Subject: Propulsion arm for a farm spraying drone

Hello,

We supply sub-assemblies to a large maker of farm drones, and need a complete propulsion arm: rotor, electric motor, speed controller and the arm that carries them, delivered as one tested unit. We expect to take 20,000 a year. This order is for the anticlockwise position, seen from above.

Each arm carries up to 37.5 kg of take-off mass. In hover at that load it may draw 5 kW from the 69 V pack (78.3 V when full). Climb and gust recovery need 712 N of thrust and 46.2 N m at the rotor. The rotors' spacing on the airframe allows 1,800 mm across the rotor. The whole arm may weigh 7.2 kg.

The aircraft's socket grips the last 90 mm of a round arm, 60 mm outside, whose end lies 970 mm from the rotor axis. Power and signal must enter the aircraft through that socket. Our service stock of rotors bolts to a face with four M6 threads on a 46 mm circle and a 19 mm locating bore; please keep that face.

Crews drive from field to field with the drone in a pickup. For this each arm, rotor included, must stow within 250 mm of width and must not grow longer. Blades hit branches, so a crew must be able to change them with hand tools and without opening the motor.

The drones work in spray, dust and fertiliser from -10 to 40 °C, and are hosed down every evening, so we ask for IPX6.

This is a mid-priced product. Our customer reopens the price every year and expects it to fall, so cost matters about as much as mass. We would rather pay for tooling once than for hand work on every unit. Processes and suppliers are your choice.

Kind regards,
Purchasing, propulsion units

The designer's answer:

**1. What the hover budget asks of the rotor**

37.5 kg is 368 N. The ideal hover power is T^1.5/√(2ρA). A 1,600 mm disc needs 3.2 kW, or about 4.2 kW at the shaft if the rotor is 76% efficient. A 1,300 mm disc would need 5.1 kW at the shaft, more than the pack may give. I take 1,600 mm, inside the 1,800 mm allowed, with two blades of 24 inch pitch.

Full thrust comes at 2,358 rpm (247 rad/s) with 46.2 N m, which is 11.4 kW. Three loads follow:

- Arm at the socket's face: 712 N × 0.88 m = 627 N m.
- Blade pull: 0.42 kg × 0.31 m × 247² = 8 kN on each pivot.
- Lift on each blade: 356 N.

**2. Stowing 1.6 m of rotor in 250 mm**

A one-piece propeller is cheaper, but even turned along the arm it reaches 800 mm outboard of the axis. Each blade therefore turns on an upright pivot, 52.5 mm from the axis, and swings 90° either way. With the hub set square to the arm and both blades laid inward, the blades span 194 mm across the arm and end 747.5 mm from the axis, short of the arm's end.

Spin opens the blades. On the road, friction must hold them: a blade's weight turns it with 0.42 × 9.8 × 0.26 = 1.1 N m when the arm lies on its side. Two disc springs in series press with 600 N and give about 3 N m, an estimate to be tested.

That friction doesn't hold the rotor itself, which has no lock: with the arm on its side, both blades together turn it with 2.2 N m. A hook-and-loop strap therefore goes round blades and arm, 600 mm from the axis, where the loop takes about 545 of its 610 mm. The width would pass 250 mm only if the rotor turned 6 to 7°, or up to 0.12 rad. The blades' weight puts 2.2 × 0.12 = 0.26 J into that, but the loop would have to grow by at least 24 mm, which takes 0.48 J against a hand-tight 20 N. In flight the strap stays wound round the tube, 840 mm from the axis, between the rotor's circle and the socket. It is orange, so that a crew sees it before a start.

**3. Holding 8 kN on a plastic blade**

Two 6061-T6 plates hold the roots from below and above, so each pivot pin is supported at both ends. Even if one plate took the whole pull, direct tension would be about 26 MPa in the lower plate, across its trimming pocket, and about 63 MPa in the upper plate's waist. The blades' lift bends the hub as well, which the spin test must cover.

The 14 mm steel pin stands between the plates and sets their gap, so the M8 bolt cannot crush the root. A 19 mm bronze bush spreads the pull on the nylon: 8,000/(19 × 15.5) = 27 MPa.

The blades are PA6-GF30. Laid-up carbon would be stiffer, but costs hand work on 40,000 blades a year. A solid 15 mm section would sink and form voids in one shot, so a spar is moulded first and a skin over it.

**4. Direct drive**

A small fast motor with a gearbox saves copper, but adds gears, oil and a seal to a machine that is hosed daily. I use an outrunner with 36 slots and 42 poles. Its stator is 156 mm across with a stack of 23.1 mm. Peak torque asks for 46.2/(2π × 0.078² × 0.0231) = 52 kPa of shear in the air gap, and hover about half. That is high but workable with air drawn through the coils by an impeller under the cap. At 45 rpm/V the no-load speed is 3,105 rpm on 69 V, 32% above 2,358 rpm. The pack's sag and the winding's resistance and inductance at 190 A take from that, and must be worked out before full speed is shown.

The sheets are 0.35 mm thick. Thinner sheet would lose less at 825 Hz, but costs more to buy and stamp.

Torque passes from the magnet ring through the cap into the hub, not through the shaft. Lift passes from the cap to the shaft's head, the end washer and the lower of two 6005 bearings, which presses up on a shoulder. Three screws hold the end washer, so rotation cannot undo it.

**5. The arm and its clamp**

A 60 × 2 mm tube has a section modulus of 5,110 mm³, so 627 N m gives 123 MPa. Aluminium could bear that too, but the same tube would add about 0.43 kg, more than half of what is left under 7.2 kg. Roll-wrapped carbon it is.

A clamp can crush carbon, so an aluminium liner backs the tube under the motor mount. Three M5 screws close the clamp. Two lock screws through clamp, tube and liner stop the motor from rolling round the arm.

**6. Where the controller sits**

In the aircraft's body the controller would be dry, but out of the rotor's wash, and three heavy phase leads would fill the tube instead of two supply leads. I strap it beside the arm, from 86 to 271 mm inboard, with its fins in the downwash.

Six switches share each half of a phase. At 190 A their conduction loss is 3 × 190² × 6.5/6 mΩ = 117 W when cool, and more when hot. Their 150 V rating stands well above 78.3 V.

**7. Keeping water out of an open motor**

A sealed motor could not shed its heat, so air and spray may pass through it. The winding is varnished, its links are potted and the bearings have rubber seals. A silicone bung shuts the tube's mouth and grips the leads. The controller has a foam gasket, a seal on every lead and a vent membrane. The guard keeps branches and most direct jets off the leads inside it, though not off the short stretch before the controller; its top lies 4.9 mm below the turning ring.

**8. Making 20,000 a year**

- Injection moulding, PA6-GF30: blades, guard halves, impeller, lead holder, phase plug, saddle. These need draft, and the thick blade two shots. Wear washers are moulded in acetal, the lamp lens in polycarbonate.
- Die casting, A380: motor base, bearing cover, controller housing and lid, straps. Only seats, holes and threads are machined.
- Forging, 6061-T6: hub plates and rotor cap, which carry the blades.
- Extrusion, 6061-T6: motor mount, since its section is nearly constant.
- Turning: shaft, pivot pins, bushes, rotor ring, bearing spacer, liner.
- Stamping: laminations, thrust washers, end washer.
- Silicone moulding and die cutting: bung, boots, grommets; gaskets and thermal pad.
- Circuit boards: etched FR4. Coils: wound on the coated teeth.
- Bought: tube, stowing strap, magnets, bearings, springs, contacts, plugs, electronic parts and screws.

**9. Order of assembly**

1. Bond the liner in the tube, slide on the mount, fit the lock screws and tighten the clamp.
2. Stack, coat and wind the stator; fit it to the base with the lead holder; pot the links.
3. Fit the bearings, lower in the balanced bell, then fit end washer and cover.
4. Screw the motor to the mount from below.
5. Build and close the controller, screw on its saddle and strap it to the tube.
6. Pass the supply and signal leads through the tube, seat the bung and screw on the phase plug. Bung and seals go on the leads before the ends are crimped.
7. Close the guard, bolt on the balanced propeller and wind the stowing strap round the tube.

For new blades, a crew undoes two M8 bolts and lifts the upper plate. Blades are changed in pairs matched within 120 g mm. The putty under the hub still trims the old pair, so either every pair, the first included, needs closer matching, or the propeller must be trimmed anew with each spare pair.

**10. Check against the brief**

| Target | Verdict |
|---|---|
| 712 N, 46.2 N m | To be tested, once the speed reserve in section 4 is worked out; see also the blade below |
| 37.5 kg on 5 kW | To be tested; motor and controller together must reach 84%, or 87% in air of 40 °C |
| 69 V, 78.3 V full | Met: 125 V capacitors, 150 V switches |
| Rotor up to 1,800 mm | Met: 1,600 mm |
| Up to 7.2 kg | Met: 6.48 kg as drawn; the rest of the 1.5 m supply leads adds about 0.1 kg |
| Stowed width 250 mm, no longer | Met: 194 mm over the blades, with the hub turned square by hand; the rotor has no lock, so the strap round blades and arm must be on and tight on the road |
| 60 mm arm, end at 970 mm | Met in size; no liner backs the carbon in the socket, so the buyer must tell us its clamping force, or a second liner goes in |
| Power and signal through the socket | Met: both run inside the tube, on leads 1.5 m long |
| Four M6 on 46 mm, 19 mm bore | Met |
| Anticlockwise | Met |
| Blade change with hand tools | Met, but balance with the new pair is open |
| IPX6, -10 to 40 °C | To be tested |
| Dust and fertiliser | Open: the bare aluminium mount and liner need a coating that insulates them from the carbon; the zinc-plated screws and the open motor are to be tested |
| One tested unit | Open: the final test of each arm must still be laid down |
| Cost | Not costed; parts, tooling and labour must be priced before release |

The blade is the weakest point. At a radius of 180 mm, lift alone gives 356 N × 0.42 m = 150 N m on a section modulus of about 800 mm³, or some 190 MPa, more than moist PA6-GF30 bears. The blade relies on its 8 kN pull, which straightens it as it bends up; how much that takes away must be measured. The part beyond this section pulls with about 7.3 kN, centred 0.27 m further out, so lift tilts it up by 150/(7,300 × 0.27) = 0.076 rad. With a bending stiffness of about 33 N m² (6.5 GPa × 5,000 mm⁴), some 0.076 × √(7,300 × 33) = 37 N m should remain. That is 47 MPa, or 58 MPa with the pull itself, about half of what the moist nylon bears once; heat and repeated load leave less. A blade that breaks here is thrown and can bring the drone down, so moist samples must pass a long shielded spin test at full thrust and 40 °C before any flight. The same test must rule out flutter and harmful twist.

Two other trade-offs stay. The thicker sheets cost some efficiency in hover. The potted winding cannot be repaired, and it is bonded to stator and base, so a fault in it costs a new motor.

design.py (build123d, millimetres) builds the pieces and their assembly, and ends with product, the parts list, where each made piece names the folder of its shop programs. Its other words: bodies: what moves as one, the first standing still; joins: how the copies of a body hold; joints: a tree, each at 0 in the pose drawn; holds_by: the pair that keeps a setting, or hand, or load; stops: copies that meet at the end of a range; cables: drawn only; order: each copy with the way it comes from, and how far; show: about six seconds of the product at work; stands: false if it is held, hung or bolted down; mounted: what a wall, door or bench holds; part_of: the larger machine; in_place: wound, tied or threaded where it sits; carries: the load of its use; yearly: how many are made in a year; spec: the ratings, loads, sizes and flows of such a product; drives: what moves each axis; tools: tool points with their payload. Part 1 of 3:

FILE: design.py
"""Propulsion arm of a heavy-lift farm drone: folding propeller, outrunner motor, mount, guard, speed controller and carbon tube."""

import functools
import math

from build123d import *


# ---- Arm. It runs along +x from the rotor axis; heights count from its centre line.
ARM_Z = 53
TUBE_D, TUBE_WALL = 60, 2
TUBE_FROM, TUBE_TO = -35, 970
LINER_L, LINER_BORE, LINER_LIP = 95, 52, 2  # bears the clamp inside the tube
LINER_D = TUBE_D - 2 * TUBE_WALL - 0.2
BUNG_L, BUNG_WALL, GRIP_L, GRIP = 10, 3, 18, 0.85  # shuts the tube's mouth; its collars are moulded to 85% of their leads, and take a pull on them
BUNG_HOLES = {"plus": (5, 8), "minus": (5, -8), "signal": (-10, 13)}  # y, z
STOW_STRAP_X, STOW_STRAP_W, STOW_STRAP_T, STOW_STRAP_TURNS = 840, 25, 1.5, 3  # its place in flight, outside the rotor's circle; on the road it goes round blades and arm at x = 600

# ---- Motor mount, a slit clamp for the 60 mm tube
MOUNT_TO, CLAMP_D, CROWN_Z, CROWN_W = 52, 67, 36.5, 28
FOOT_Z = 43.4  # the motor's foot
WING_TO, WING_IN, WING_OUT, WING_T, STRUT_T = 35, 27, 56, 8, 3.5
EAR_OUT, EAR_H, SLIT = 50, 22, 2
CLAMP_SCREW_X, CLAMP_SCREW_Y = (-10, 10, 42), 36.5  # three M5 at 3.5 N m
LOCK_SCREW_X, LOCK_HOLE, LOCK_PAD_Y, LOCK_PAD_W = (-10, 10), 5.2, 36, 12  # through clamp, tube and liner, opposite the slit
DRIVER_HOLE = 11

# ---- Motor. Heights count from its foot.
MOTOR_D, MOTOR_H = 167.1, 60.6
STATOR_D, STATOR_BORE, STACK_Z = 156, 110, 17.5
SHEET_T, SHEETS = 0.35, 66
STACK_H = SHEET_T * SHEETS
SLOTS, TOOTH_W, YOKE_R, TIP_R, SLOT_MOUTH, SLOT_CORNER = 36, 5.2, 59, 76.7, 2.6, 0.3
KEY_X, KEY_R = 56, 3  # a tab in the bore keys each sheet to the base
WIRE_D, TURNS, WIRE_PITCH, TAIL, EPOXY = 1.6, 9, 1.85, 5.5, 0.2  # class H wire on an epoxy coat; 36 turns in series a phase give 45 rpm/V
POLES, AIR_GAP, MAGNET_T, MAGNET_W, MAGNET_H = 42, 0.6, 2.7, 10, 23
RING_Z, RING_TOP = 14, 48
RING_BORE = STATOR_D + 2 * (AIR_GAP + MAGNET_T)
MAGNET_TOP, MAGNET_SLOT, COMB_H = STACK_Z + MAGNET_H, MAGNET_W + 0.1, 1.5  # a comb on the cap spaces the magnets and takes their torque
PUTTY_T, PUTTY_H, PUTTY_SWEEP, CAP_PUTTY_Z = 1.5, 3, 20, 45.3  # the bell is balanced in two planes to grade G6.3 with putty inside ring and cap
CAP_WEB, CAP_TOP_D, CAP_BORE = 3, 163, 157.6
CAP_HUB_D, CAP_HUB_Z, CAP_LIP_Z = 61, 45.5, 41
VENTS, VENT_Z, VENT_H, VENT_SWEEP, VENT_CUTTER, VENT_PATH_R = 12, 51.4, 6, 5, 20, 87
FAN_SCREW_R, FAN_SCREW_ANGLE, FAN_SCREWS, FAN_SINK = 58, 22, 4, 9
FAN_Z, FAN_IN, FAN_OUT, FAN_T, VANES, VANE_IN, VANE_T, VANE_ROOT = 48.6, 53, 77.5, 1.6, 12, 40, 1.6, 0.8
SHAFT_D, SHAFT_HEAD_D, SHAFT_HEAD_H, SHAFT_BORE_DEPTH = 25, 30, 3, 30
BEARING_D, BEARING_W, INNER_RING_D, BEARING_Z = 47, 12, 32, (11, 31.5)  # 6005-2RS C3, whose 13 to 28 um of play outlast the shaft's fit
WAVE_D, WAVE_BORE, WAVE_T, WAVE_H = 46.6, 39.2, 0.6, 2.2
ABUTMENT_D, SHOULDER_BORE, END_WASHER_T = 31, 41, 3
END_SCREW_R, END_SCREW_ANGLES = 7.5, (0, 120, 240)  # three screws carry the lift, so that no spin can undo them
SHAFT_Z, SHAFT_TOP = BEARING_Z[0] + 0.5, MOTOR_H - 0.2
COLUMN_D, COLUMN_Z, COLUMN_TOP = 55, 6, 44
SEAT_WALL, LEDGE_D, LEDGE_T = 3.5, 115, 3
SPOKES, SPOKE_T, SPOKE_Z, SPOKE_TOP = 6, 4, 8, 36
FOOT_R, FOOT_D, FOOT_ANGLES, FOOT_THREAD = 48, 12, (60, 120, 240, 300), 12  # four M6
COVER_R, COVER_ANGLES, COVER_T, COVER_Z, COVER_LUG = 29.5, (0, 120, 240), 2.5, 1, 8
POST_R, HOLDER_ANGLES, PLUG_ANGLES, POST_Z, SMALL_BOSS = 51, (30, 150, 270), (199, 213), 6.8, 7  # posts for the lead holder and for the phase plug
TROUGH_IN, TROUGH_OUT, TROUGH_TOP, TROUGH_WALL, HOLDER_T, RESIN_TOP = 55, 68.6, 11.5, 1.4, 2, 11  # the winding's links lie potted in a trough under the stator
BULLET_R, BULLET_ANGLES, BULLET_Z = (TROUGH_IN + TROUGH_OUT) / 2, (220.5, 206, 191.5), -9.7  # the phase plug goes in under the motor
BULLET_D, BULLET_L, BULLET_PIN, BULLET_GRIP, BULLET_CUP = 10, 15, 8, 10, 8  # 8 mm bullet contacts
TOWER_D, TOWER_LIP, PLUG_GASKET_T, PLUG_GASKET_SHEET = 13.4, 1.3, 1, 1.5  # the plug seats on stops when its foam is squeezed 33%
PLUG_Z = BULLET_Z - TOWER_LIP - PLUG_GASKET_T
PLUG_H, PLUG_FLANGE, PLUG_BOSS_H = BULLET_CUP + 2, 2.5, 5

# ---- Propeller, 63 x 24 inch, anticlockwise. Heights count from the motor's top.
ROTOR_ANGLE = 68
PIVOT_X = 52.5
FOLD = 90  # each way
PROP_PCD, SPIGOT_D, SPIGOT_H, CENTRE_HOLE = 46, 19, 2, 15
HUB_L, HUB_W, HUB_T, HUB_CORNER = 153, 48, 10, 12
BLOCK_H, BLOCK_SEAT, HUB_COUNTERBORE = 27, 20, 10.5
BLOCK = [(PIVOT_X - HUB_W / 2, 19), (23, 23)]  # a quarter of the middle block; its ends stop the blades
FLUTE_X, FLUTE_Y, FLUTE_D = 9.5, 24.5, 6  # four flutes down the block's sides
HUB_POCKET = (31, 16, 24, 7)  # under the plate: x, length, width, depth
HUB_PUTTY = (12, 20, 4)  # blades are paired by moment within 120 g mm, and putty in the pocket on the light side trims the propeller to grade G6.3
ROOT_T, WEAR_T, WEAR_D, END_PLAY = 15.5, 1, 42, 0.6  # the play takes up the moulding's scatter and its swelling
GAP = ROOT_T + 2 * WEAR_T + END_PLAY
PIN_D, PIN_SEAT_D, PIN_HEAD_D, PIN_HEAD_H, PIN_PILOT, PIN_THREAD = 14, 15, 19, 3, 3, 15.5  # each pivot pin carries 8 kN between the plates
BUSH_D, BUSH_GROOVE = 19, (3, 0.5)  # moulded into the blade's eye, which its groove keys; width, depth
DISC_D, DISC_BORE, DISC_T, DISC_FREE, DISC_FITTED = 28, 14.2, 0.8, 1.8, 1.4  # DIN 2093 C; two in series press with 600 N and hold the blade with about 3 N m
THRUST_D, THRUST_T, WASHER_BORE = 30, 1, PIN_D + 0.3  # a steel washer under the disc springs
SPRING_ROOM = (THRUST_D + 1, THRUST_T + 2 * DISC_FITTED - END_PLAY)  # in the upper plate: diameter, depth
TOP_T, TOP_FLANGE, TOP_W, TOP_WAIST, TOP_SLOT = 9.5, 4.5, 46, 19, (72, 10, 4)  # the waist passes 1.7 clear of the four hub screws' heads
TOP_RIB = [[(73, 7), (65, 17), (41, 17), (28, 8.7)], [(71, 5.5), (63.5, 14), (42, 14), (29, 7.6)]]  # a quarter of its foot and of its top
ROOT = [(30.5, HUB_W / 2), (3, HUB_W / 2), (-10, 21), (-21, 10)]
# Radius, leading edge y and z, trailing edge y and z, thickness, camber, squareness. The outer half has the full pitch.
BLADE = [(81, 23.4, 0, -23.2, 0, 15.1, 0, 1), (100, 26, 0.8, -29, -3.6, 14.4, 0.6, 0.75), (120, 30, 3, -37, -8.2, 13.4, 1.8, 0.42), (140, 33, 6, -45, -12.4, 12.6, 3, 0.18),
         (160, 35, 8.6, -50, -15.4, 12, 4, 0.05), (180, 36, 10.4, -53, -16.6, 11.6, 4.5, 0), (210, 36, 12.2, -53, -15.4, 11.3, 4.6, 0), (250, 36, 13.8, -52, -13, 10.9, 4.5, 0),
         (300, 35, 15.1, -51, -10.1, 10.4, 4.4, 0), (400, 33, 15.6, -47, -3.8, 9.2, 3.9, 0), (500, 30, 15.1, -43, 0.9, 7.8, 3.3, 0), (600, 25, 13.7, -38, 3.5, 6.2, 2.7, 0),
         (660, 21, 12.5, -35, 4.3, 5.1, 2.3, 0), (710, 16, 11, -34, 4.2, 4.2, 1.9, 0), (750, 9, 8.8, -33, 3.4, 3.3, 1.5, 0), (780, 2, 5.8, -33, 1.4, 2.6, 1.1, 0), (800, -5, 2.9, -33, -0.5, 2.1, 0.8, 0)]
FOIL_TAIL = 1.6  # the power by which the aerofoil thins toward its tail; it is thickest at 24% of the chord
EDGE_T = 1  # the trailing edge
SPAR_T, SPAR_ROOT = 6, [(30.5, 20.5), (3, 20.5), (-8, 17), (-16.5, 8)]
GATE_W, GATE_DEPTH, GATE_SCAR = 6, 2.8, 0.1  # the skin covers the scar at the spar's end
PIP_L, PIP_W, PIP_TAPER, PIP_PLAY, PIP_FROM, PIP_SHARES = 6, 4, 0.7, 0.3, 5, (0.2, 0.38)  # pips on both faces of the spar reach to within 0.3 of the second mould, and keep it centred along its length
SPAR_SHARE, SPAR_SQUARE = 0.37, 0.5  # its share of the blade's thickness, and its least squareness
SPAR_FROM, SPAR_TO = 0.07, (0.92, 0.93, 0.9, 0.76, 0.66, 0.62, 0.61, 0.6, 0.59, 0.55, 0.5, 0.42)  # shares of the chord at the blade's inner sections

# ---- Guard: two mirrored shells. Each facet is given by three points of its plane, on the +y side.
GUARD_EDGE = 7
GUARD_WALL, GUARD_OPENING = 2.4, TROUGH_OUT + 1
FACETS = [((0, 0, 52.5), (-50, 0, 52.5), (0, 60, 51.5)), ((0, 0, -38), (-50, 0, -38), (0, 55, -37)),  # top, bottom
          ((-105, 0, 22), (-103, 36, 22), (-103, 0, -14)), ((-105, 0, 22), (-103, 36, 22), (-102, 0, 36)),  # nose
          ((-102, 0, 36), (-100, 34, 36), (-82, 0, 52.5)), ((-103, 0, -14), (-101, 36, -14), (-81, 0, -38)),
          ((-103, 38, 22), (-67, 75, 22), (-69, 69, -12)), ((-101, 36, 34), (-63, 75, 34), (-48, 68, 52)), ((-101, 36, -14), (-70, 68, -14), (-70, 48, -37)),  # cheeks
          ((-67, 75, 25), (28, 77, 25), (-69, 70, -10)), ((-67, 75, 25), (28, 77, 25), (28, 76, 42)), ((-62, 75, 37), (28, 77, 41), (28, 69, 52)),  # side
          ((-69, 70, -10), (28, 72, -10), (28, 68, -29)), ((-68, 61, -29), (30, 68, -29), (30, 56, -37)), ((28, 77, 36), (51, 73, 36), (34, 65, -29)),
          ((54, 0, 33), (50, 70, 33), (51, 0, 52)), ((54, 0, 33), (50, 70, 33), (37, 0, -38)),  # the shoulder behind the motor, and the slanted rear
          ((13, 58, -37), (35, 30, -38), (36, 67, -20)), ((5, 66, -31), (30, 68, -24), (22, 55, -35))]  # its lower corner
SIDE_FACET = FACETS[9]
MOUTH = [(-3, -34.8, 0), (30, -32.5, 20), (62, -18, 12), (67.5, 31, 5), (44, 33, 4), (44, 42, 4), (52, 48, 0), (52, 90, 0), (-3, 90, 0)]  # y, z and radius of the rear opening's corners; the skin rolls in to it and leaves a rim
MOUTH_X, OPENING_Z, OPENING_LEAN = 26, 47, 4  # each half of the motor's opening is struck from beyond the middle, so that its ends lean 3 degrees
PANEL, PANEL_FLOOR, PANEL_DEPTH = [(-80, 23), (25, 23), (7, -9), (-80, -9)], [(-79, 21), (17, 21), (1, -7), (-79, -7)], 1.5  # sunk in the side, with a broad ramp at its slanted rear end
CORNER_FACET = ((-57, 73.2, 21), (-73, 68.5, 21), (-57, 69.2, -7))  # the panel's floor turns the corner and runs out on the cheek
CORNER, CORNER_FLOOR, CORNER_DEPTH = [(-86, 24), (-48, 24), (-48, -10), (-86, -10)], [(-85, 21), (-49, 21), (-49, -7), (-85, -7)], 6
WELL_X, WELL_Z, WELL_D, WELL_BEVEL_Y = 20, FOOT_Z - WING_T / 2, 13, 74.5
GUARD_RIB_X = -20  # straddles the mount's wing
KEEL_X, KEEL_Z, KEEL_D, KEEL_L = 13, -40, 8, 12  # two bosses underneath

# ---- Speed controller. Its own z runs from the lid to the fins, its y upward.
ESC_X, ESC_Y = 178.5, -50
ESC_L, ESC_W, ESC_H, ESC_CORNER, ESC_WALL = 185, 93, 51.5, (14, 10), 3.5
LID_T, GASKET_T, GASKET_SHEET, GASKET_W = 2, 1.3, 2, 4  # the lid seats on stops when its foam is squeezed 35%
RIM_Z, FLOOR_Z, FIN_Z = LID_T + GASKET_T, 26, 29
LUG_X, LUG_Y, LUG_D, LUG_TOP = 35, 48, 10, 16
LID_SCREW_X, LID_SCREW_Y, LID_BOSS, LID_STOP = 77.5, 40, 9.4, 5.6
FIN_PITCH, FIN_T = 7.6, 2.6
FINS = [(-84.4 + k * FIN_PITCH, 37 + 0.8 * k) for k in range(12)] + [(55.3 + k * FIN_PITCH, 35) for k in range(4)]  # x, height of the tip
HUMP = [(FIN_Z, 4, 51, 45.8), (46, 4.5, 50.5, 45.4), (ESC_H, 10.5, 49, 45)]  # over the capacitors: z, from x, to x, half width
HUMP_ROOM = [(FLOOR_Z, 6.8, 48.4, 42.2), (44.6, 7.4, 47.8, 41.6), (ESC_H - 2.5, 15.5, 46.8, 41.2)]
LABEL = (30, 28, 82, 0.3)  # recess: x, length, width, depth
LENS_X, LENS_L, LENS_W, LENS_SEAT, LENS_H, LENS_SCREW_Y = 84, 15, 51, 32, 5.4, 20.1
LENS_GASKET_T, LENS_GASKET_SHEET, LENS_STOP = 1, 1.5, 4.6
WINDOW = (7, 29)
LEAD_PITCH, LEAD_Z, LEAD_D, BOOT_L = 13.5, 16.1, 7, 21  # 7 AWG silicone leads
BOOT_HOLE, SEAL_RIM = 10.5, 0.6  # a lead's lug passes its hole
SUPPLY_GROMMET_L, SIGNAL_GROMMET_L = 3, 8
LEAD_Y = {"plus": 2 * LEAD_PITCH, "U": LEAD_PITCH, "V": 0, "W": -LEAD_PITCH, "minus": -2 * LEAD_PITCH}
SIGNAL_Y, SIGNAL_Z, SIGNAL_D, SIGNAL_HOLE = LEAD_PITCH / 2, 8.4, 4, 7.4  # the signal lead's inner plug passes its hole
END_WALL = (-ESC_L / 2 + 0.2, -ESC_L / 2 + ESC_WALL + 0.5)  # its two faces, where the leads pass
PAD_T, PAD_SHEET = 1.2, 1.5  # the pad lies on the switches' metal tops, insulates them and follows the board's bow
PAD_Z = FLOOR_Z - 1.4  # a plinth under the fins spreads the switches' heat, and keeps the other parts clear of the wall
FET_W, FET_H = 8, 0.9  # PQFN 8 x 8
POWER_T, LOGIC_T, STANDOFF_H = 2, 1.6, 10
POWER_TOP = PAD_Z - PAD_T - FET_H
POWER_Z = POWER_TOP - POWER_T
LOGIC_Z = POWER_Z - STANDOFF_H - LOGIC_T
BOARD_W, BOARD_SCREW_X, BOARD_SCREW_Y = 83, (-56, 0, 62), 37.6
POWER_OUTLINE = [(-80, 34.5), (-72, 34.5), (-72, BOARD_W / 2), (72, BOARD_W / 2), (72, 34.5), (86.5, 30)]
LOGIC_X = (-5, 67)
FET_X, FET_PITCH, VIA_LANE, PHASE_PITCH, FET_ROW = -24.3, 9.8, 2, 23, 5.5  # 36 switches, six in parallel
FET_COLUMNS = [FET_X + (k - 2.5) * FET_PITCH + VIA_LANE / 2 * (1 if k > 3 else -1) for k in range(6)]
PHASE_Y = {"U": PHASE_PITCH, "V": 0, "W": -PHASE_PITCH}
FETS = [(phase, column, x, y + row * FET_ROW) for phase, y in PHASE_Y.items() for column, x in enumerate(FET_COLUMNS) for row in (1, -1)]
PAD_POCKET = (60, 67.5)  # locates the thermal pad
CAPACITOR_D, CAPACITOR_H, CAPACITOR_X, CAPACITOR_PITCH = 10, 20, 30.7, 10.7  # 21 cans bear 73 A of ripple, of which hover asks 57; 6.5 is free over their vents
CAPACITORS = [(CAPACITOR_X + column * CAPACITOR_PITCH, row * CAPACITOR_PITCH) for column in (-1, 0, 1) for row in range(-3, 4)]
STAKING_Z, STAKING_H = 6, 4  # a band of silicone ties the cans together
TERMINAL_X, TERMINAL_L, TERMINAL_W, TERMINAL_H, TERMINAL_PINS, TERMINAL_HOLE = -68.5, 13, 10, 6, (5, 4), 1.5
PALM_D, PALM_T, RING_LUG_L = 9.5, 1.8, 17
HEADER_X, HEADER_PINS, PIN_GRID = 56, 10, 2.54
HEADER_H, HEADER_TIP, BOARD_SOCKET_H = 3.7, 9.5, 5  # the pins go 4.5 into the socket, and the two bodies stay 1.3 apart
BREATHER_X, BREATHER_HOLE, BREATHER_D, BREATHER_T = 76, 3, 10, 0.3  # a membrane in the lid lets the box breathe when it is washed hot
SOCKET_X, SIGNAL_PLUG = -1.5, (6.5, 6.3, 3.1)  # the signal socket on the logic board

# ---- Controller bracket, in the controller's frame
SADDLE_X, SADDLE_W, SADDLE_DEPTH, RIDGE_BLEND = (-43.5, 54.5), 74, 44.5, 4  # the straps' places; a round ridge runs across the saddle's flank to each of them
SADDLE_WALL, SADDLE_RIB, SADDLE_RIB_X, SADDLE_PLAY, SADDLE_DRAFT = 2.4, 1.4, 7.5, 0.3, 0.8  # it is a tray that opens toward the tube, with a rib beside each strap
SADDLE_SLOTS, SADDLE_SLOT = (-29, -18, -7), (3.5, 21, -25)  # width, length, z
STRAP_Y, STRAP_W, STRAP_T, STRAP_LUG, STRAP_ROOT = 37.5, 10, 3.2, 6, 0.5
STRAP_GAP = 1  # the gap under the lugs leaves the straps a pull on a tube that is 0.3 under size; spring washers keep it when the saddle swells
STRAP_FACE = -ESC_Y - SADDLE_DEPTH - STRAP_GAP  # from the tube's axis
LID_POST_D, LID_POST_H, LID_POST_X, LID_POST_Y, LID_EAR_T = 9, 11, 25, 20, 6  # the saddle is screwed to four posts on the lid, and the lugs' screws bite in its ears
INSERT_D, INSERT_L = 5, 6  # the hole that these M4 inserts are sold for, d + 1; their knurl stands out of it into the melt and is left undrawn
INSERT_BOSS, BOSS_BLEND = 2 * INSERT_D, 2  # each strap's ridge runs on round its insert, inside the saddle's pocket
SUPPLY_PLUG = (20, 18, 50)  # pitch of its poles, height, length; it passes the liner
SIGNAL_PLUG_X, SUPPLY_PLUG_X = 740, 830  # the leads are 1.5 m long and run on into the aircraft; here they end inside the tube

TAP_DRILL = {2: 1.6, 3: 2.5, 4: 3.3, 5: 4.2, 6: 5, 8: 6.8}
M3_HOLE, BOARD_HOLE, LENS_HOLE, GUARD_HOLE, END_HOLE = (7, 9), (5.5, 6.5), (4.2, 4.9), (9, 10.5), (10, 12.5)  # depth of thread and of drilling
CLEAR = {2: 2.4, 3: 3.4, 4: 4.5, 5: 5.5, 6: 6.6, 8: 8.4}
UP = (Align.CENTER, Align.CENTER, Align.MIN)
DOWN = (Align.CENTER, Align.CENTER, Align.MAX)


def polar(radius, angle):
    return radius * math.cos(math.radians(angle)), radius * math.sin(math.radians(angle))


def both_sides(half):
    """A half outline on the +y side, closed by its mirror image."""
    return half + [(x, -y) for x, y in reversed(half)]


def all_round(quarter):
    """A quarter outline from +x to +y, mirrored about both axes."""
    return both_sides(quarter + [(-x, y) for x, y in reversed(quarter)])


def corners(x, y):
    return [(x, y), (-x, y), (-x, -y), (x, -y)]


FEET = [polar(FOOT_R, a) for a in FOOT_ANGLES]
COVER_SCREWS = [polar(COVER_R, a) for a in COVER_ANGLES]
HOLDER_SCREWS = [polar(POST_R, a) for a in HOLDER_ANGLES]
PLUG_SCREWS = [polar(POST_R, a) for a in PLUG_ANGLES]
POSTS = HOLDER_SCREWS + PLUG_SCREWS
BULLETS = [polar(BULLET_R, a) for a in BULLET_ANGLES]
END_SCREWS = [polar(END_SCREW_R, a) for a in END_SCREW_ANGLES]
FAN_BOSSES = [polar(FAN_SCREW_R, FAN_SCREW_ANGLE + k * 360 / FAN_SCREWS) for k in range(FAN_SCREWS)]
PROP_SCREWS = corners(*polar(PROP_PCD / 2, 45))
PIVOTS = [(PIVOT_X, 0), (-PIVOT_X, 0)]
LUGS = corners(LUG_X, LUG_Y)
LID_SCREWS = corners(LID_SCREW_X, LID_SCREW_Y)
BOARD_SCREWS = [(x, side * BOARD_SCREW_Y) for x in BOARD_SCREW_X for side in (1, -1)]
LENS_SCREWS = [(LENS_X, side * LENS_SCREW_Y) for side in (1, -1)]
STRAP_SCREWS = [(x, side * STRAP_Y) for x in SADDLE_X for side in (1, -1)]
SADDLE_MIDDLE = sum(SADDLE_X) / 2
LID_POSTS = [(SADDLE_MIDDLE + x, y) for x, y in corners(LID_POST_X, LID_POST_Y)]
ESC_OUTLINE = all_round([(ESC_L / 2, ESC_W / 2 - ESC_CORNER[1]), (ESC_L / 2 - ESC_CORNER[0], ESC_W / 2)])


def outline(points, plane=Plane.XY, radius=0):
    with BuildSketch(plane) as sketch:
        Polygon(*points, align=None)
        if radius:
            fillet(sketch.vertices(), radius)
    face = sketch.sketch.face()
    return face if face.normal_at().dot(plane.z_dir) > 0 else -face


def rounded(points, plane=Plane.XY):
    """An outline whose corners (x, y, radius) each have a radius of their own."""
    with BuildSketch(plane) as sketch:
        Polygon(*((x, y) for x, y, _ in points), align=None)
        for x, y, radius in points:
            if radius:
                fillet(sketch.vertices().sort_by_distance((x, y, 0))[0], radius)
    face = sketch.sketch.face()
    return face if face.normal_at().dot(plane.z_dir) > 0 else -face


def level(z):
    return Plane.XY.offset(z)


def turned(half_section):
    """The solid of a half section (radius, z) about the z axis."""
    with BuildPart() as body:
        revolve(outline(half_section, Plane.XZ), Axis.Z)
    return body.part


def turned_round(half_section):
    """The same, from corners (radius, z, fillet)."""
    with BuildPart() as body:
        revolve(rounded(half_section, Plane.XZ), Axis.Z)
    return body.part


def drafted(d, z0, z1, draft=1.5):
    """A boss or core pin, d across at z0, that narrows toward z1."""
    return turned([(0, z0), (d / 2, z0), (d / 2 - abs(z1 - z0) * math.tan(math.radians(draft)), z1), (0, z1)])


def tapped(d, thread, drilled):
    """A blind tapped hole that goes down from z = 0."""
    core = TAP_DRILL[d] / 2
    return turned([(0, 0), (d / 2, 0), (d / 2, -thread), (core, -thread), (core, -drilled), (0, -drilled - core * math.tan(math.radians(20)))])


def stepped(rows):
    """A drafted block through rectangles (z, from x, to x, half width)."""
    with BuildPart() as block:
        loft([outline(both_sides([(x1, y), (x0, y)]), level(z)) for z, x0, x1, y in rows], ruled=True)
    return block.part


def from_below(points, z):
    return [Pos(x, y, z) * Rot(180, 0, 0) for x, y in points]


def from_above(points, z):
    return [Pos(x, y, z) for x, y in points]


# ================================================================ propeller

def blade_line(row, s):
    """The point of the camber line at s, from 0 at the leading to 1 at the trailing edge."""
    radius, y0, z0, y1, z1, _, camber, _ = row
    return Vector(radius - PIVOT_X, y0 + (y1 - y0) * s, z0 + (z1 - z0) * s + 4 * camber * s * (1 - s))


def blade_section(row):
    """An aerofoil that fills out to a rounded rectangle toward the root."""
    thick, square = row[5], row[7]
    land, crest = EDGE_T + (0.6 * thick - EDGE_T) * square, 1 / (1 + 2 * FOIL_TAIL)

    def half(s):
        foil = 0.5 * math.sqrt(s / crest) * ((1 - s) / (1 - crest)) ** FOIL_TAIL
        box = 0.5 * (1 - abs(2 * s - 1) ** 6) ** 0.5
        share = s**3
        return Vector(0, 0, ((1 - square) * foil + square * box) * (thick - land * share) + land / 2 * share)

    steps = [(1 - math.cos(math.pi * k / 10)) / 2 for k in range(11)]
    points = [blade_line(row, s) + half(s) for s in reversed(steps)] + [blade_line(row, s) - half(s) for s in steps[1:]]
    skin = Edge.make_spline(points, parameters=list(range(len(points))))
    return Face(Wire([skin, Edge.make_line(points[-1], points[0])]))


def make_blade_bush():
    bore, outer, end = PIN_D / 2, BUSH_D / 2, ROOT_T / 2
    groove_w, groove_depth = BUSH_GROOVE
    return turned(both_sides([(bore, end - 0.3), (bore + 0.3, end), (outer, end), (outer, groove_w / 2), (outer - groove_depth, groove_w / 2)]))


def spar_rows():
    """The spar's sections, as rows of BLADE; they lie on the blade's camber line."""
    rows = []
    for row, to in zip(BLADE, SPAR_TO):
        lead, trail = blade_line(row, SPAR_FROM), blade_line(row, to)
        rows.append((row[0], lead.Y, lead.Z, trail.Y, trail.Z, SPAR_SHARE * row[5], row[6] * (to - SPAR_FROM) ** 2, max(row[7], SPAR_SQUARE)))
    return rows


def solid_blade(root, thick, rows, ruled=False):
    """A flat root round the bush, and the aerofoil through rows."""
    with BuildPart() as body:
        extrude(outline(both_sides(root)), thick / 2, taper=1)
        mirror(about=Plane.XY)
        loft([blade_section(row) for row in rows], ruled=ruled)
        add(make_blade_bush(), mode=Mode.SUBTRACT)
        Hole(PIN_D / 2 + 0.5)
    return body.part


@functools.cache
def whole_blade():
    return solid_blade(ROOT, ROOT_T, BLADE)


def spar_pips():
    """Oval, along the melt's flow. They stand midway between the sections, toward the leading and the trailing edge by turns."""
    rows = BLADE[PIP_FROM:len(SPAR_TO)]
    places = [(blade_line(a, PIP_SHARES[k % 2]) + blade_line(b, PIP_SHARES[k % 2])) / 2 for k, (a, b) in enumerate(zip(rows, rows[1:]))]
    with BuildPart() as pip:
        for side in (-1, 0, 1):
            with BuildSketch(level(side * ROOT_T / 2)):
                Ellipse(PIP_L / 2 - abs(side) * PIP_TAPER, PIP_W / 2 - abs(side) * PIP_TAPER)
        loft(ruled=True)
    with BuildPart() as pips:
        with Locations(places):
            add(pip.part)
        for side in (1, -1):
            add(Pos(0, 0, side * PIP_PLAY) * whole_blade(), mode=Mode.INTERSECT)
    return pips.part


@functools.cache
def make_blade_spar():
    """Its origin is the pivot."""
    with BuildPart() as spar:
        add(solid_blade(SPAR_ROOT, SPAR_T, spar_rows(), ruled=True))
        add(spar_pips())
    return spar.part


def scarred_spar():
    with BuildPart() as spar:
        add(make_blade_spar())
        with Locations((SPAR_ROOT[-1][0], 0, 0)):
            Box(2 * GATE_SCAR, GATE_W, GATE_DEPTH, align=UP)
    return spar.part


@functools.cache
def make_blade():
    """Its origin is the pivot."""
    with BuildPart() as blade:
        add(whole_blade())
        add(scarred_spar(), mode=Mode.SUBTRACT)
    return blade.part


HUB_OUTLINE = all_round([(HUB_L / 2, HUB_W / 2 - HUB_CORNER), (HUB_L / 2 - HUB_CORNER, HUB_W / 2)])
HUB_RADIUS, BLOCK_RADIUS, SPIGOT_FIT = 12, 4, SPIGOT_D - 0.04
HEAD_POCKET_D, HEAD_POCKET_H = PIN_HEAD_D + 0.6, PIN_HEAD_H + 0.3


def hub_pockets():
    x, length, width, _ = HUB_POCKET
    with BuildSketch() as pockets:
        with Locations((x, 0), (-x, 0)):
            RectangleRounded(length, width, 4)
    return pockets.sketch


def make_lower_hub_plate():
    with BuildPart() as hub:
        extrude(outline(HUB_OUTLINE, radius=HUB_RADIUS), HUB_T)
        extrude(outline(all_round(BLOCK), level(HUB_T), BLOCK_RADIUS), BLOCK_H - HUB_T)
        Cylinder(SPIGOT_FIT / 2, SPIGOT_H, align=DOWN)
        Hole(CENTRE_HOLE / 2)
        with Locations(from_above(corners(FLUTE_X, FLUTE_Y), HUB_T)):
            Cylinder(FLUTE_D / 2, BLOCK_H, align=UP, mode=Mode.SUBTRACT)
        with Locations(from_above(PROP_SCREWS, BLOCK_H)):
            CounterBoreHole(CLEAR[6] / 2, HUB_COUNTERBORE / 2, BLOCK_H - BLOCK_SEAT)
        with Locations(from_below(PIVOTS, 0)):
            CounterBoreHole(PIN_SEAT_D / 2, HEAD_POCKET_D / 2, HEAD_POCKET_H)
        extrude(hub_pockets(), HUB_POCKET[3], mode=Mode.SUBTRACT)
    return hub.part


def top_plate_sketch():
    with BuildSketch() as plan:
        add(outline(all_round([(PIVOT_X, TOP_W / 2), (38, TOP_W / 2), (25, TOP_WAIST / 2)])))
        with Locations(PIVOTS):
            Circle(TOP_W / 2)
        fillet(plan.vertices().filter_by(lambda v: abs(v.X) < 40), 8)
    return plan.sketch


def upper_hub_forging():
    slot_l, slot_w, slot_depth = TOP_SLOT
    with BuildPart() as forging:
        extrude(top_plate_sketch(), TOP_FLANGE, taper=5)
        loft([outline(all_round(quarter), level(z), 6) for quarter, z in zip(TOP_RIB, (TOP_FLANGE, TOP_T))])
        with BuildSketch(level(TOP_T)):
            SlotOverall(slot_l, slot_w)
        extrude(amount=-slot_depth, taper=10, mode=Mode.SUBTRACT)
    return forging.part


PILOT_CHAMFER = 0.5


def make_upper_hub_plate():
    room_d, room_h = SPRING_ROOM
    pilot, floor = PIN_D / 2, room_h + PIN_PILOT
    with BuildPart() as plate:
        add(upper_hub_forging())
        with Locations(PIVOTS):
            add(turned([(0, 0), (room_d / 2, 0), (room_d / 2, room_h), (pilot + PILOT_CHAMFER, room_h), (pilot, room_h + PILOT_CHAMFER), (pilot, floor), (0, floor)]), mode=Mode.SUBTRACT)
            Hole(CLEAR[8] / 2)
    return plate.part


PIN_FIT, PIN_TIP, PIN_PRESS = PIN_D - 0.05, PIN_D - 0.1, PIN_SEAT_D + 0.06
PIN_SEAT_L, PIN_L = HUB_T - HEAD_POCKET_H - 0.3, HUB_T - HEAD_POCKET_H + GAP + SPRING_ROOM[1] + PIN_PILOT
PIN_PROFILE = [(PIN_TIP - 0.8, PIN_L), (PIN_TIP, PIN_L - 0.4), (PIN_TIP, PIN_L - PIN_PILOT), (PIN_FIT, PIN_L - PIN_PILOT - 0.5), (PIN_FIT, PIN_SEAT_L),
               (PIN_PRESS - 0.4, PIN_SEAT_L), (PIN_PRESS, PIN_SEAT_L - 0.8), (PIN_PRESS, 0), (PIN_HEAD_D, 0)]  # diameter, z


def make_pivot_pin():
    """Pressed into the lower plate from below, up to its head at z = 0. The pivot bolt draws the upper plate down on its end, which sets the disc springs' height"""
    core, floor = TAP_DRILL[8] / 2, PIN_L - PIN_THREAD
    return turned([*((d / 2, z) for d, z in PIN_PROFILE), (PIN_HEAD_D / 2, -PIN_HEAD_H), (core, -PIN_HEAD_H), (core, floor), (4, floor), (4, PIN_L)])


def make_wear_washer():
    with BuildPart() as washer:
        Cylinder(WEAR_D / 2, WEAR_T, align=UP)
        Hole(WASHER_BORE / 2)
    return washer.part


def make_thrust_washer():
    with BuildPart() as washer:
        Cylinder(THRUST_D / 2, THRUST_T, align=UP)
        Hole(WASHER_BORE / 2)
    return washer.part


# ================================================================ motor

CAP_SPIGOT_D, CAP_SEAT_D, CAP_NOSE_Z = RING_BORE + 0.09, SHAFT_D - 0.03, BEARING_Z[1] + BEARING_W
WEB_Z, COMB_Z, HEAD_Z, CAP_LIP_BORE = MOTOR_H - CAP_WEB, MAGNET_TOP - COMB_H, SHAFT_TOP - SHAFT_HEAD_H, COLUMN_D + 2


def make_rotor_cap():
    with BuildPart() as cap:
        add(turned([(CAP_SEAT_D / 2, CAP_NOSE_Z), (ABUTMENT_D / 2, CAP_NOSE_Z), (ABUTMENT_D / 2, CAP_HUB_Z), (CAP_LIP_BORE / 2, CAP_HUB_Z), (CAP_LIP_BORE / 2, CAP_LIP_Z),
                    (CAP_HUB_D / 2, CAP_LIP_Z), (CAP_HUB_D / 2, WEB_Z), (CAP_BORE / 2, WEB_Z), (CAP_BORE / 2, COMB_Z),
                    (CAP_SPIGOT_D / 2 - 0.3, COMB_Z), (CAP_SPIGOT_D / 2, COMB_Z + 1), (CAP_SPIGOT_D / 2, RING_TOP), (MOTOR_D / 2 - 0.3, RING_TOP), (MOTOR_D / 2, RING_TOP + 0.3),
                    (MOTOR_D / 2, VENT_Z - 1), (CAP_TOP_D / 2 + 0.8, MOTOR_H - 1), (CAP_TOP_D / 2, MOTOR_H), (SHAFT_HEAD_D / 2 + 0.1, MOTOR_H), (SHAFT_HEAD_D / 2 + 0.1, HEAD_Z),
                    (CAP_SEAT_D / 2 + 0.5, HEAD_Z), (CAP_SEAT_D / 2, HEAD_Z - 0.5)]))
        with BuildSketch(level(VENT_Z)):  # the vents' ends follow the disc cutter
            with PolarLocations(0, VENTS, 180 / VENTS):
                SlotArc(Edge.make_circle(VENT_PATH_R, start_angle=-VENT_SWEEP / 2, end_angle=VENT_SWEEP / 2), VENT_CUTTER)
        extrude(amount=VENT_H, mode=Mode.SUBTRACT)
        with BuildSketch(level(COMB_Z)):
            with PolarLocations(RING_BORE / 2 - 1, POLES):
                Rectangle(6, MAGNET_SLOT)
        extrude(amount=COMB_H, mode=Mode.SUBTRACT)
        with Locations(from_above(PROP_SCREWS, MOTOR_H)):
            Hole(6 / 2)
        with Locations(from_above(FAN_BOSSES, MOTOR_H)):
            CounterSinkHole(CLEAR[4] / 2, FAN_SINK / 2, counter_sink_angle=90)
    return cap.part


def make_rotor_ring():
    outer, bore = MOTOR_D / 2, RING_BORE / 2
    return turned([(bore, RING_Z), (outer - 0.4, RING_Z), (outer, RING_Z + 0.4), (outer, RING_TOP - 0.3), (outer - 0.3, RING_TOP), (bore + 0.3, RING_TOP), (bore, RING_TOP - 0.3)])


def make_magnet():
    with BuildPart() as magnet:
        with BuildSketch():
            Circle(RING_BORE / 2 - 0.02)
            Circle(STATOR_D / 2 + AIR_GAP, mode=Mode.SUBTRACT)
            Rectangle(RING_BORE, MAGNET_W, align=(Align.MIN, Align.CENTER), mode=Mode.INTERSECT)
        extrude(amount=MAGNET_H)
    return magnet.part


def make_putty(bore):
    """A dab inside a bore of the bell."""
    with BuildPart() as dab:
        revolve(outline([(bore / 2 - PUTTY_T, 0.5), (bore / 2, 0), (bore / 2, PUTTY_H), (bore / 2 - PUTTY_T, PUTTY_H - 0.5)], Plane.XZ), Axis.Z, PUTTY_SWEEP)
    return dab.part


def make_impeller():
    """Turns with the cap, draws air up past the coils and throws it out of the vents"""
    face, half = FAN_Z + FAN_T, VANE_T / 2
    root = rounded([(side * y, z, r) for side in (1, -1) for y, z, r in ((half + 1.2, FAN_Z + 0.5, 0), (half + 1.2, face, 0), (half, face, VANE_ROOT), (half - 0.05, face + 1.2, 0))[::side]], Plane.YZ.offset(FAN_IN + 0.2))
    with BuildPart() as fan:
        add(turned([(FAN_IN, FAN_Z), (FAN_OUT, FAN_Z), (FAN_OUT - 0.1, FAN_Z + FAN_T), (FAN_IN + 0.1, FAN_Z + FAN_T)]))
        with PolarLocations(0, VANES):
            add(stepped([(FAN_Z, VANE_IN, FAN_OUT - 0.5, half), (WEB_Z, VANE_IN + 0.2, FAN_OUT - 0.7, half - 0.15)]))
            add(extrude(root, FAN_OUT - FAN_IN - 0.8, mode=Mode.PRIVATE))
        with Locations(FAN_BOSSES):
            add(drafted(9.4, FAN_Z, WEB_Z, 1))
        with Locations(from_above(FAN_BOSSES, WEB_Z)):
            Hole(INSERT_D / 2, INSERT_L + 1.7)
    return fan.part


SHAFT_SEAT_D = SHAFT_D + 0.006  # k5


def make_shaft():
    seat = SHAFT_SEAT_D / 2
    with BuildPart() as shaft:
        add(turned([(0, SHAFT_Z), (seat - 0.6, SHAFT_Z), (seat, SHAFT_Z + 0.6), (seat, HEAD_Z - 2), (seat - 0.3, HEAD_Z - 2), (seat - 0.3, HEAD_Z), (SHAFT_HEAD_D / 2, HEAD_Z), (SHAFT_HEAD_D / 2, SHAFT_TOP),
                    (SPIGOT_D / 2 + 0.5, SHAFT_TOP), (SPIGOT_D / 2, SHAFT_TOP - 0.5), (SPIGOT_D / 2, SHAFT_TOP - SHAFT_BORE_DEPTH), (0, SHAFT_TOP - SHAFT_BORE_DEPTH)]))
        with Locations(from_below(END_SCREWS, SHAFT_Z)):
            add(tapped(4, *END_HOLE), mode=Mode.SUBTRACT)
    return shaft.part


SPACER_L, SPACER_BORE, SPACER_LEAD_IN = BEARING_Z[1] - BEARING_Z[0] - BEARING_W, SHAFT_D + 0.2, 0.5
SPACER_COLLAR_D, SPACER_COLLAR = SHOULDER_BORE - 0.8, (2, 4)


def make_bearing_spacer():
    """Its collar keeps it within 0.4 of the column's axis until the shaft comes"""
    bore, outer, collar, (low, high) = SPACER_BORE / 2, ABUTMENT_D / 2, SPACER_COLLAR_D / 2, SPACER_COLLAR
    return turned([(bore, 0), (outer, 0), (outer, low), (collar, low), (collar, high), (outer, high), (outer, SPACER_L), (bore + SPACER_LEAD_IN, SPACER_L), (bore, SPACER_L - SPACER_LEAD_IN)])


def make_end_washer():
    """Hardened like the shaft: its screws draw it against the lower bearing, clear of the shaft's end"""
    with BuildPart() as washer:
        Cylinder(ABUTMENT_D / 2, END_WASHER_T, align=UP)
        with Locations(END_SCREWS):
            Hole(CLEAR[4] / 2)
    return washer.part


SEAT_D, SEAT_TOP, BASE_PARTING = STATOR_BORE - 0.06, STACK_Z + STACK_H, STACK_Z - LEDGE_T
SHOULDER = (BEARING_Z[0] + BEARING_W, BEARING_Z[1] - WAVE_H)
BEARING_SEAT = BEARING_D + 0.024  # H7; both outer rings are bonded, the lower against its shoulder, the upper while its wave washer preloads it


def motor_base_casting(stock=0.5):
    """Column, six spokes, stator ring and feet, with stock on the faces that are machined"""
    bore, inner = BEARING_D / 2 - stock, STATOR_BORE / 2 - SEAT_WALL
    with BuildPart() as casting:
        add(turned([(bore, COLUMN_Z - stock), (COLUMN_D / 2 - 0.3, COLUMN_Z - stock), (COLUMN_D / 2, BASE_PARTING), (COLUMN_D / 2 - 0.8, COLUMN_TOP), (bore, COLUMN_TOP),
                    (bore - 0.4, SHOULDER[1] + stock), (SHOULDER_BORE / 2 - 0.3, SHOULDER[1] + stock), (SHOULDER_BORE / 2 - 0.5, SHOULDER[0] - stock), (bore - 0.4, SHOULDER[0] - stock)]))
        add(turned([(inner, BASE_PARTING), (LEDGE_D / 2, BASE_PARTING), (LEDGE_D / 2 - 0.1, STACK_Z + stock), (STATOR_BORE / 2 + stock + 0.4, STACK_Z + stock),
                    (STATOR_BORE / 2 + stock, SEAT_TOP), (inner + 0.8, SEAT_TOP)]))
        with PolarLocations(0, SPOKES):
            add(stepped([(SPOKE_Z, COLUMN_D / 2 - 2, inner - 6, SPOKE_T / 2 - 0.3), (BASE_PARTING, COLUMN_D / 2 - 2, inner + 2, SPOKE_T / 2), (SPOKE_TOP, COLUMN_D / 2 - 2, inner + 2, SPOKE_T / 2 - 0.7)]))
        for places, d, z in ((FEET, FOOT_D, -stock), (COVER_SCREWS, SMALL_BOSS, COLUMN_Z - stock), (POSTS, SMALL_BOSS, POST_Z)):
            with Locations(places):
                add(drafted(d, BASE_PARTING, z))
                add(drafted(d, BASE_PARTING, STACK_Z + 1))
        with Locations(FEET):
            add(drafted(4.4, -stock, FOOT_THREAD + 2, 2), mode=Mode.SUBTRACT)
    return casting.part


def make_motor_base():
    seat = BEARING_SEAT / 2
    with BuildPart() as base:
        add(motor_base_casting())
        add(turned([(0, -1), (LEDGE_D / 2, -1), (LEDGE_D / 2, 0), (COVER_R + 5, 0), (COVER_R + 5, COLUMN_Z), (seat + 0.5, COLUMN_Z), (seat, COLUMN_Z + 0.5), (seat, SHOULDER[0]),
                    (SHOULDER_BORE / 2, SHOULDER[0]), (SHOULDER_BORE / 2, SHOULDER[1]), (seat, SHOULDER[1]), (seat, COLUMN_TOP - 0.5), (seat + 0.5, COLUMN_TOP), (0, COLUMN_TOP)]), mode=Mode.SUBTRACT)
        add(turned([(SEAT_D / 2, STACK_Z), (LEDGE_D, STACK_Z), (LEDGE_D, SEAT_TOP), (SEAT_D / 2 - 0.5, SEAT_TOP), (SEAT_D / 2, SEAT_TOP - 0.5)]), mode=Mode.SUBTRACT)
        with Locations((KEY_X, 0, STACK_Z)):
            Cylinder(KEY_R, STACK_H, align=UP, mode=Mode.SUBTRACT)
        with Locations(from_below(FEET, 0)):
            add(tapped(6, FOOT_THREAD, FOOT_THREAD + 3), mode=Mode.SUBTRACT)
        with Locations(from_below(COVER_SCREWS, COLUMN_Z) + from_below(POSTS, POST_Z)):
            add(tapped(3, *M3_HOLE), mode=Mode.SUBTRACT)
    return base.part


def make_bearing_cover():
    """Shuts the column, and holds the lower bearing's outer ring against its shoulder"""
    spigot = BEARING_D / 2 - 0.2
    with BuildPart() as cover:
        with BuildSketch(level(COLUMN_Z)):
            Circle(COLUMN_D / 2 - 0.5)
            with PolarLocations(COVER_R - COVER_LUG / 2, len(COVER_ANGLES)):
                RectangleRounded(2 * COVER_LUG, COVER_LUG, 1.5)
        extrude(amount=-COVER_T, taper=2)
        add(turned([(0, COVER_Z), (spigot - 1.5, COVER_Z), (spigot, COLUMN_Z - COVER_T), (spigot, COLUMN_Z), (spigot - 0.15, BEARING_Z[0]), (0, BEARING_Z[0])]))
        add(drafted(SHOULDER_BORE + 0.6, BEARING_Z[0], COVER_Z + 2, 3), mode=Mode.SUBTRACT)
        with Locations(COVER_SCREWS):
            Hole(CLEAR[3] / 2)
    return cover.part


def slot_outline():
    """The slot between the tooth on +x and the next."""
    half = math.radians(180 / SLOTS)
    mouth = lambda x: x * math.tan(half) - SLOT_MOUTH / 2
    side = [(YOKE_R, TOOTH_W / 2), (TIP_R, TOOTH_W / 2), (TIP_R + 0.2, mouth(TIP_R)), (STATOR_D / 2 + 1, mouth(STATOR_D / 2 + 1))]
    return side + [(x * math.cos(2 * half) + y * math.sin(2 * half), x * math.sin(2 * half) - y * math.cos(2 * half)) for x, y in reversed(side)]


def make_lamination():
    with BuildPart() as sheet:
        with BuildSketch():
            Circle(STATOR_D / 2)
            Circle(STATOR_BORE / 2, mode=Mode.SUBTRACT)
            with Locations((KEY_X, 0)):
                Circle(KEY_R - 0.1)
            with PolarLocations(0, SLOTS):
                add(outline(slot_outline()), mode=Mode.SUBTRACT)
        extrude(amount=SHEET_T)
    return sheet.part


def make_slot_coat():
    """Epoxy powder on the slots' walls and on both faces of the teeth; z = 0 is the stack's underside"""
    slot = outline(slot_outline())

    def toothed(opening):
        with BuildSketch() as plan:
            Circle(STATOR_D / 2 - 0.4)
            Circle(LEDGE_D / 2 + 0.2, mode=Mode.SUBTRACT)
            with PolarLocations(0, SLOTS):
                add(opening, mode=Mode.SUBTRACT)
        return plan.sketch

    with BuildPart() as coat:
        extrude(Pos(0, 0, -EPOXY) * toothed(Face(slot.outer_wire().offset_2d(-EPOXY, Kind.INTERSECTION))), STACK_H + 2 * EPOXY, dir=(0, 0, 1))
        extrude(toothed(slot & outline(slot_outline(), radius=SLOT_CORNER)), STACK_H, dir=(0, 0, 1), mode=Mode.SUBTRACT)
    return coat.part


def coil_legs():
    """Where the wire passes the stack, in winding order: outward on one tooth, then inward and the other way round on the next."""
    side, first = TOOTH_W / 2 + EPOXY + WIRE_D / 2, YOKE_R + EPOXY + WIRE_D / 2
    outward = [Vector(first + k * WIRE_PITCH / 2, side if k % 2 else -side) for k in range(2 * TURNS)]
    return outward + [leg.rotate(Axis.Z, 360 / SLOTS) for leg in reversed(outward)]


def make_coil_pair():
    """One enamelled wire on two neighbouring teeth; z = 0 is the stack's underside."""
    legs = coil_legs()
    with BuildPart() as coil:
        with BuildLine() as wire:
            for k, leg in enumerate(legs):
                low, high = leg + Vector(0, 0, -TAIL if k in (0, len(legs) - 1) else 0), leg + Vector(0, 0, STACK_H)
                start, end = (high, low) if k % 2 else (low, high)
                Line(start, end)
                if k + 1 < len(legs):
                    TangentArc(end, legs[k + 1] + Vector(0, 0, end.Z), tangent=end - start)
        with BuildSketch(level(-TAIL)):
            with Locations(legs[0]):
                Circle(WIRE_D / 2)
        sweep(path=wire.wire())
    return coil.part


SOCKET_TOP, TOWER_BORE, TOWER_END = BULLET_Z + BULLET_L, BULLET_D + 0.1, BULLET_Z - TOWER_LIP

def trough_room(top):
    """The trough up to top, and the three towers' bores down to the sockets' upper ends."""
    inner, outer, lean, corner = TROUGH_IN + TROUGH_WALL, TROUGH_OUT - TROUGH_WALL, (top - POST_Z) * math.tan(math.radians(1)), 0.8
    with BuildPart() as room:
        add(turned_round([(inner, POST_Z, corner), (outer, POST_Z, corner), (outer + lean, top, 0), (inner - lean, top, 0)]))
        with Locations(BULLETS):
            add(drafted(TOWER_BORE + 0.39, POST_Z + corner, SOCKET_TOP, 1))
    return room.part


def make_lead_holder():
    """A ring trough for the winding's links, with three towers in which its sockets stand on a lip"""
    under, bore, mouth = POST_Z - HOLDER_T, TOWER_BORE / 2, BULLET_PIN / 2 + 0.3
    with BuildPart() as holder:
        add(turned([(TROUGH_IN, under), (TROUGH_OUT, under), (TROUGH_OUT - 0.1, TROUGH_TOP), (TROUGH_IN + 0.1, TROUGH_TOP)]))
        with BuildSketch(level(under)):
            for angle in HOLDER_ANGLES + PLUG_ANGLES:
                with PolarLocations(POST_R + 1, 1, angle):
                    RectangleRounded(SMALL_BOSS + 3, SMALL_BOSS + 1, 2)
        extrude(amount=HOLDER_T)
        with Locations(PLUG_SCREWS):
            add(drafted(SMALL_BOSS + 0.4, under, PLUG_Z, 0.7))
        with Locations(BULLETS):
            add(drafted(TOWER_D, under, TOWER_END, 0.6))
            add(turned([(0, TOWER_END), (mouth + 0.4, TOWER_END), (mouth, TOWER_END + 0.4), (mouth, BULLET_Z), (bore, BULLET_Z), (bore + 0.15, SOCKET_TOP), (0, SOCKET_TOP)]), mode=Mode.SUBTRACT)
        add(trough_room(TROUGH_TOP), mode=Mode.SUBTRACT)
        with Locations(POSTS):
            add(drafted(CLEAR[3] + 0.3, POST_Z, PLUG_Z, 0.6), mode=Mode.SUBTRACT)
    return holder.part


def bullet_row(width):
    """The arc that the three contacts stand on."""
    with BuildSketch() as row:
        SlotArc(Edge.make_circle(BULLET_R, start_angle=min(BULLET_ANGLES), end_angle=max(BULLET_ANGLES)), width)
    return row.sketch


def make_plug_gasket():
    with BuildPart() as gasket:
        extrude(bullet_row(TOWER_D - 0.4), PLUG_GASKET_SHEET, dir=(0, 0, 1))
        with Locations(BULLETS):
            Hole(BULLET_PIN / 2)
    return gasket.part


def make_phase_plug():
    """Holds the three leads' contacts on a lip that grips each lead. The arc of its pins lets it go on one way only, and two screws lock it"""
    bore, lead, end, floor = TOWER_BORE / 2, LEAD_D / 2, PLUG_Z - PLUG_H, PLUG_Z - BULLET_CUP
    with BuildPart() as plug:
        with BuildSketch(level(PLUG_Z)):
            add(bullet_row(TOWER_D + 1))
            add(outline([polar(r, angle) for r, angle in ((POST_R - 4.5, PLUG_ANGLES[0] - 6), (BULLET_R, PLUG_ANGLES[0] - 6), (BULLET_R, PLUG_ANGLES[1] + 6), (POST_R - 4.5, PLUG_ANGLES[1] + 6))], radius=3))
        extrude(amount=PLUG_FLANGE, dir=(0, 0, -1))
        with Locations(PLUG_SCREWS):
            add(drafted(SMALL_BOSS + 0.4, PLUG_Z, PLUG_Z - PLUG_BOSS_H, 1))
            Hole(CLEAR[3] / 2)
        with Locations(BULLETS):
            add(drafted(TOWER_D + 0.4, PLUG_Z, end, 1))
            add(turned([(0, end), (lead + 0.5, end), (lead, end + 0.5), (lead, floor), (bore, floor), (bore + 0.1, PLUG_Z), (0, PLUG_Z)]), mode=Mode.SUBTRACT)
    return plug.part


# ================================================================ mount, guard and arm

def mount_section(bore=TUBE_D):
    """The extruded profile across the arm: a closed clamp ring with a flat crown, two wings on struts, the clamp's ear, and a pad for the lock screws."""
    web = CLAMP_D / 2
    with BuildSketch() as section:
        Circle(CLAMP_D / 2)
        add(outline([(-CROWN_W / 2, 0), (CROWN_W / 2, 0), (CROWN_W / 2, CROWN_Z), (-CROWN_W / 2, CROWN_Z)]))
        for side in (1, -1):
            wing = [(web, 0), (web, FOOT_Z - WING_T), (WING_OUT, FOOT_Z - WING_T), (WING_OUT, FOOT_Z), (WING_IN, FOOT_Z), (CROWN_W / 2, CROWN_Z), (CROWN_W / 2, 0)]
            void = [(web - STRUT_T, 18), (web - STRUT_T, FOOT_Z - WING_T + 2), (WING_IN + 0.5, FOOT_Z - WING_T + 2), (CROWN_W / 2 + 2, CROWN_Z - 4.5)]
            add(outline([(side * y, z) for y, z in wing]))
            add(outline([(side * y, z) for y, z in void], radius=1.2), mode=Mode.SUBTRACT)
        add(outline(both_sides([(EAR_OUT, EAR_H / 2), (0, EAR_H / 2)]), radius=1.5))
        add(outline(both_sides([(-LOCK_PAD_Y, LOCK_PAD_W / 2), (0, LOCK_PAD_W / 2)]), radius=1.5))
        Circle(bore / 2, mode=Mode.SUBTRACT)
    return section.sketch


COLLAR_FILLET = 8


def mount_collar():
    """What is left of the profile behind the wings."""
    with BuildSketch() as collar:
        Circle(CLAMP_D / 2 + 0.3)
        add(outline([(-CROWN_W / 2, 0), (CROWN_W / 2, 0), (CROWN_W / 2, CROWN_Z + 0.3), (-CROWN_W / 2, CROWN_Z + 0.3)]))
        add(outline(both_sides([(EAR_OUT + 0.3, EAR_H / 2 + 0.3), (0, EAR_H / 2 + 0.3)])))
        fillet(collar.vertices().filter_by(lambda v: math.hypot(v.X, v.Y) < CLAMP_D / 2 + 1 and v.Y > 0), COLLAR_FILLET / 2 + 1)
    return collar.sketch


def make_motor_mount():
    with BuildPart() as mount:
        extrude(Plane.YZ.offset(TUBE_FROM) * mount_section(), MOUNT_TO - TUBE_FROM)
        with BuildSketch(Plane.YZ.offset(WING_TO)):
            Rectangle(2 * WING_OUT + 2, 2 * FOOT_Z + 2)
            add(mount_collar(), mode=Mode.SUBTRACT)
        extrude(amount=MOUNT_TO - WING_TO, mode=Mode.SUBTRACT)
        with Locations((0, TUBE_D / 2 - 1, 0)):
            Box(3 * MOUNT_TO, EAR_OUT, SLIT, align=(Align.CENTER, Align.MIN, Align.CENTER), mode=Mode.SUBTRACT)
        with Locations(FEET):
            Hole(CLEAR[6] / 2)
        with Locations([(x, y, 0) for x, y in FEET if y > 0]):  # the driver's way to the motor screws
            Cylinder(DRIVER_HOLE / 2, EAR_H, mode=Mode.SUBTRACT)
        with Locations([(x, CLAMP_SCREW_Y, 0) for x in CLAMP_SCREW_X]):
            Cylinder(5 / 2, EAR_H / 2, align=UP, mode=Mode.SUBTRACT)
            Cylinder(CLEAR[5] / 2, EAR_H / 2, align=DOWN, mode=Mode.SUBTRACT)
        with Locations([along_y(x, 0) for x in LOCK_SCREW_X]):
            Cylinder(5 / 2, LOCK_PAD_Y, align=DOWN, mode=Mode.SUBTRACT)
        with Locations([Pos(WELL_X, side * WING_OUT, WELL_Z) * Rot(-90 * side, 0, 0) for side in (1, -1)]):
            add(tapped(4, *GUARD_HOLE), mode=Mode.SUBTRACT)
    return mount.part


def facet_plane(points):
    a, b, c = map(Vector, points)
    normal = (b - a).cross(c - a).normalized()
    return Plane(a, z_dir=normal if normal.dot(a - Vector(-25, 0, 8)) > 0 else -normal)


def on_facet(facet, points, inset):
    """The outline (x, z) on a facet of the guard's side."""
    plane = facet_plane(facet).offset(-inset)
    return Face(Wire.make_polygon([plane.intersect(Axis((x, 0, z), (0, 1, 0))) for x, z in points]))


def grown(points, inset):
    """A recess's outline on the wall's inner side."""
    middle = sum(x for x, _ in points) / len(points)
    return [(x + math.copysign(inset, x - middle) * 0.6, z + math.copysign(inset, z) * 0.6) for x, z in points]


@functools.cache
def guard_body(inset=0):
    """The +y half of the faceted body with its edges rounded, inset from the skin."""
    with BuildPart() as body:
        with Locations((-30, -20, 8)):
            Box(180, 120, 110, align=(Align.CENTER, Align.MIN, Align.CENTER))
        for facet in FACETS:
            split(bisect_by=facet_plane(facet).offset(-GUARD_EDGE), keep=Keep.BOTTOM)
        offset(amount=GUARD_EDGE - inset)
        split(bisect_by=Plane.XZ, keep=Keep.BOTTOM)
        loft([on_facet(SIDE_FACET, grown(PANEL, inset), inset - 0.3), on_facet(SIDE_FACET, grown(PANEL_FLOOR, inset), inset + PANEL_DEPTH)], mode=Mode.SUBTRACT)
        loft([on_facet(CORNER_FACET, grown(CORNER, inset), inset - CORNER_DEPTH), on_facet(CORNER_FACET, grown(CORNER_FLOOR, inset), inset)], mode=Mode.SUBTRACT)
    return body.part


def along_y(x, z, y=0):
    """A frame whose z points to +y."""
    return Pos(x, y, z) * Rot(-90, 0, 0)


def guard_openings():
    """For the motor above, and for the tube and the leads behind."""
    with BuildPart() as openings:
        with Locations((0, -OPENING_LEAN, OPENING_Z)):
            Cylinder(GUARD_OPENING + OPENING_LEAN, 50, align=UP)
        extrude(rounded(MOUTH, Plane.YZ.offset(MOUTH_X)), 80)
    return openings.part
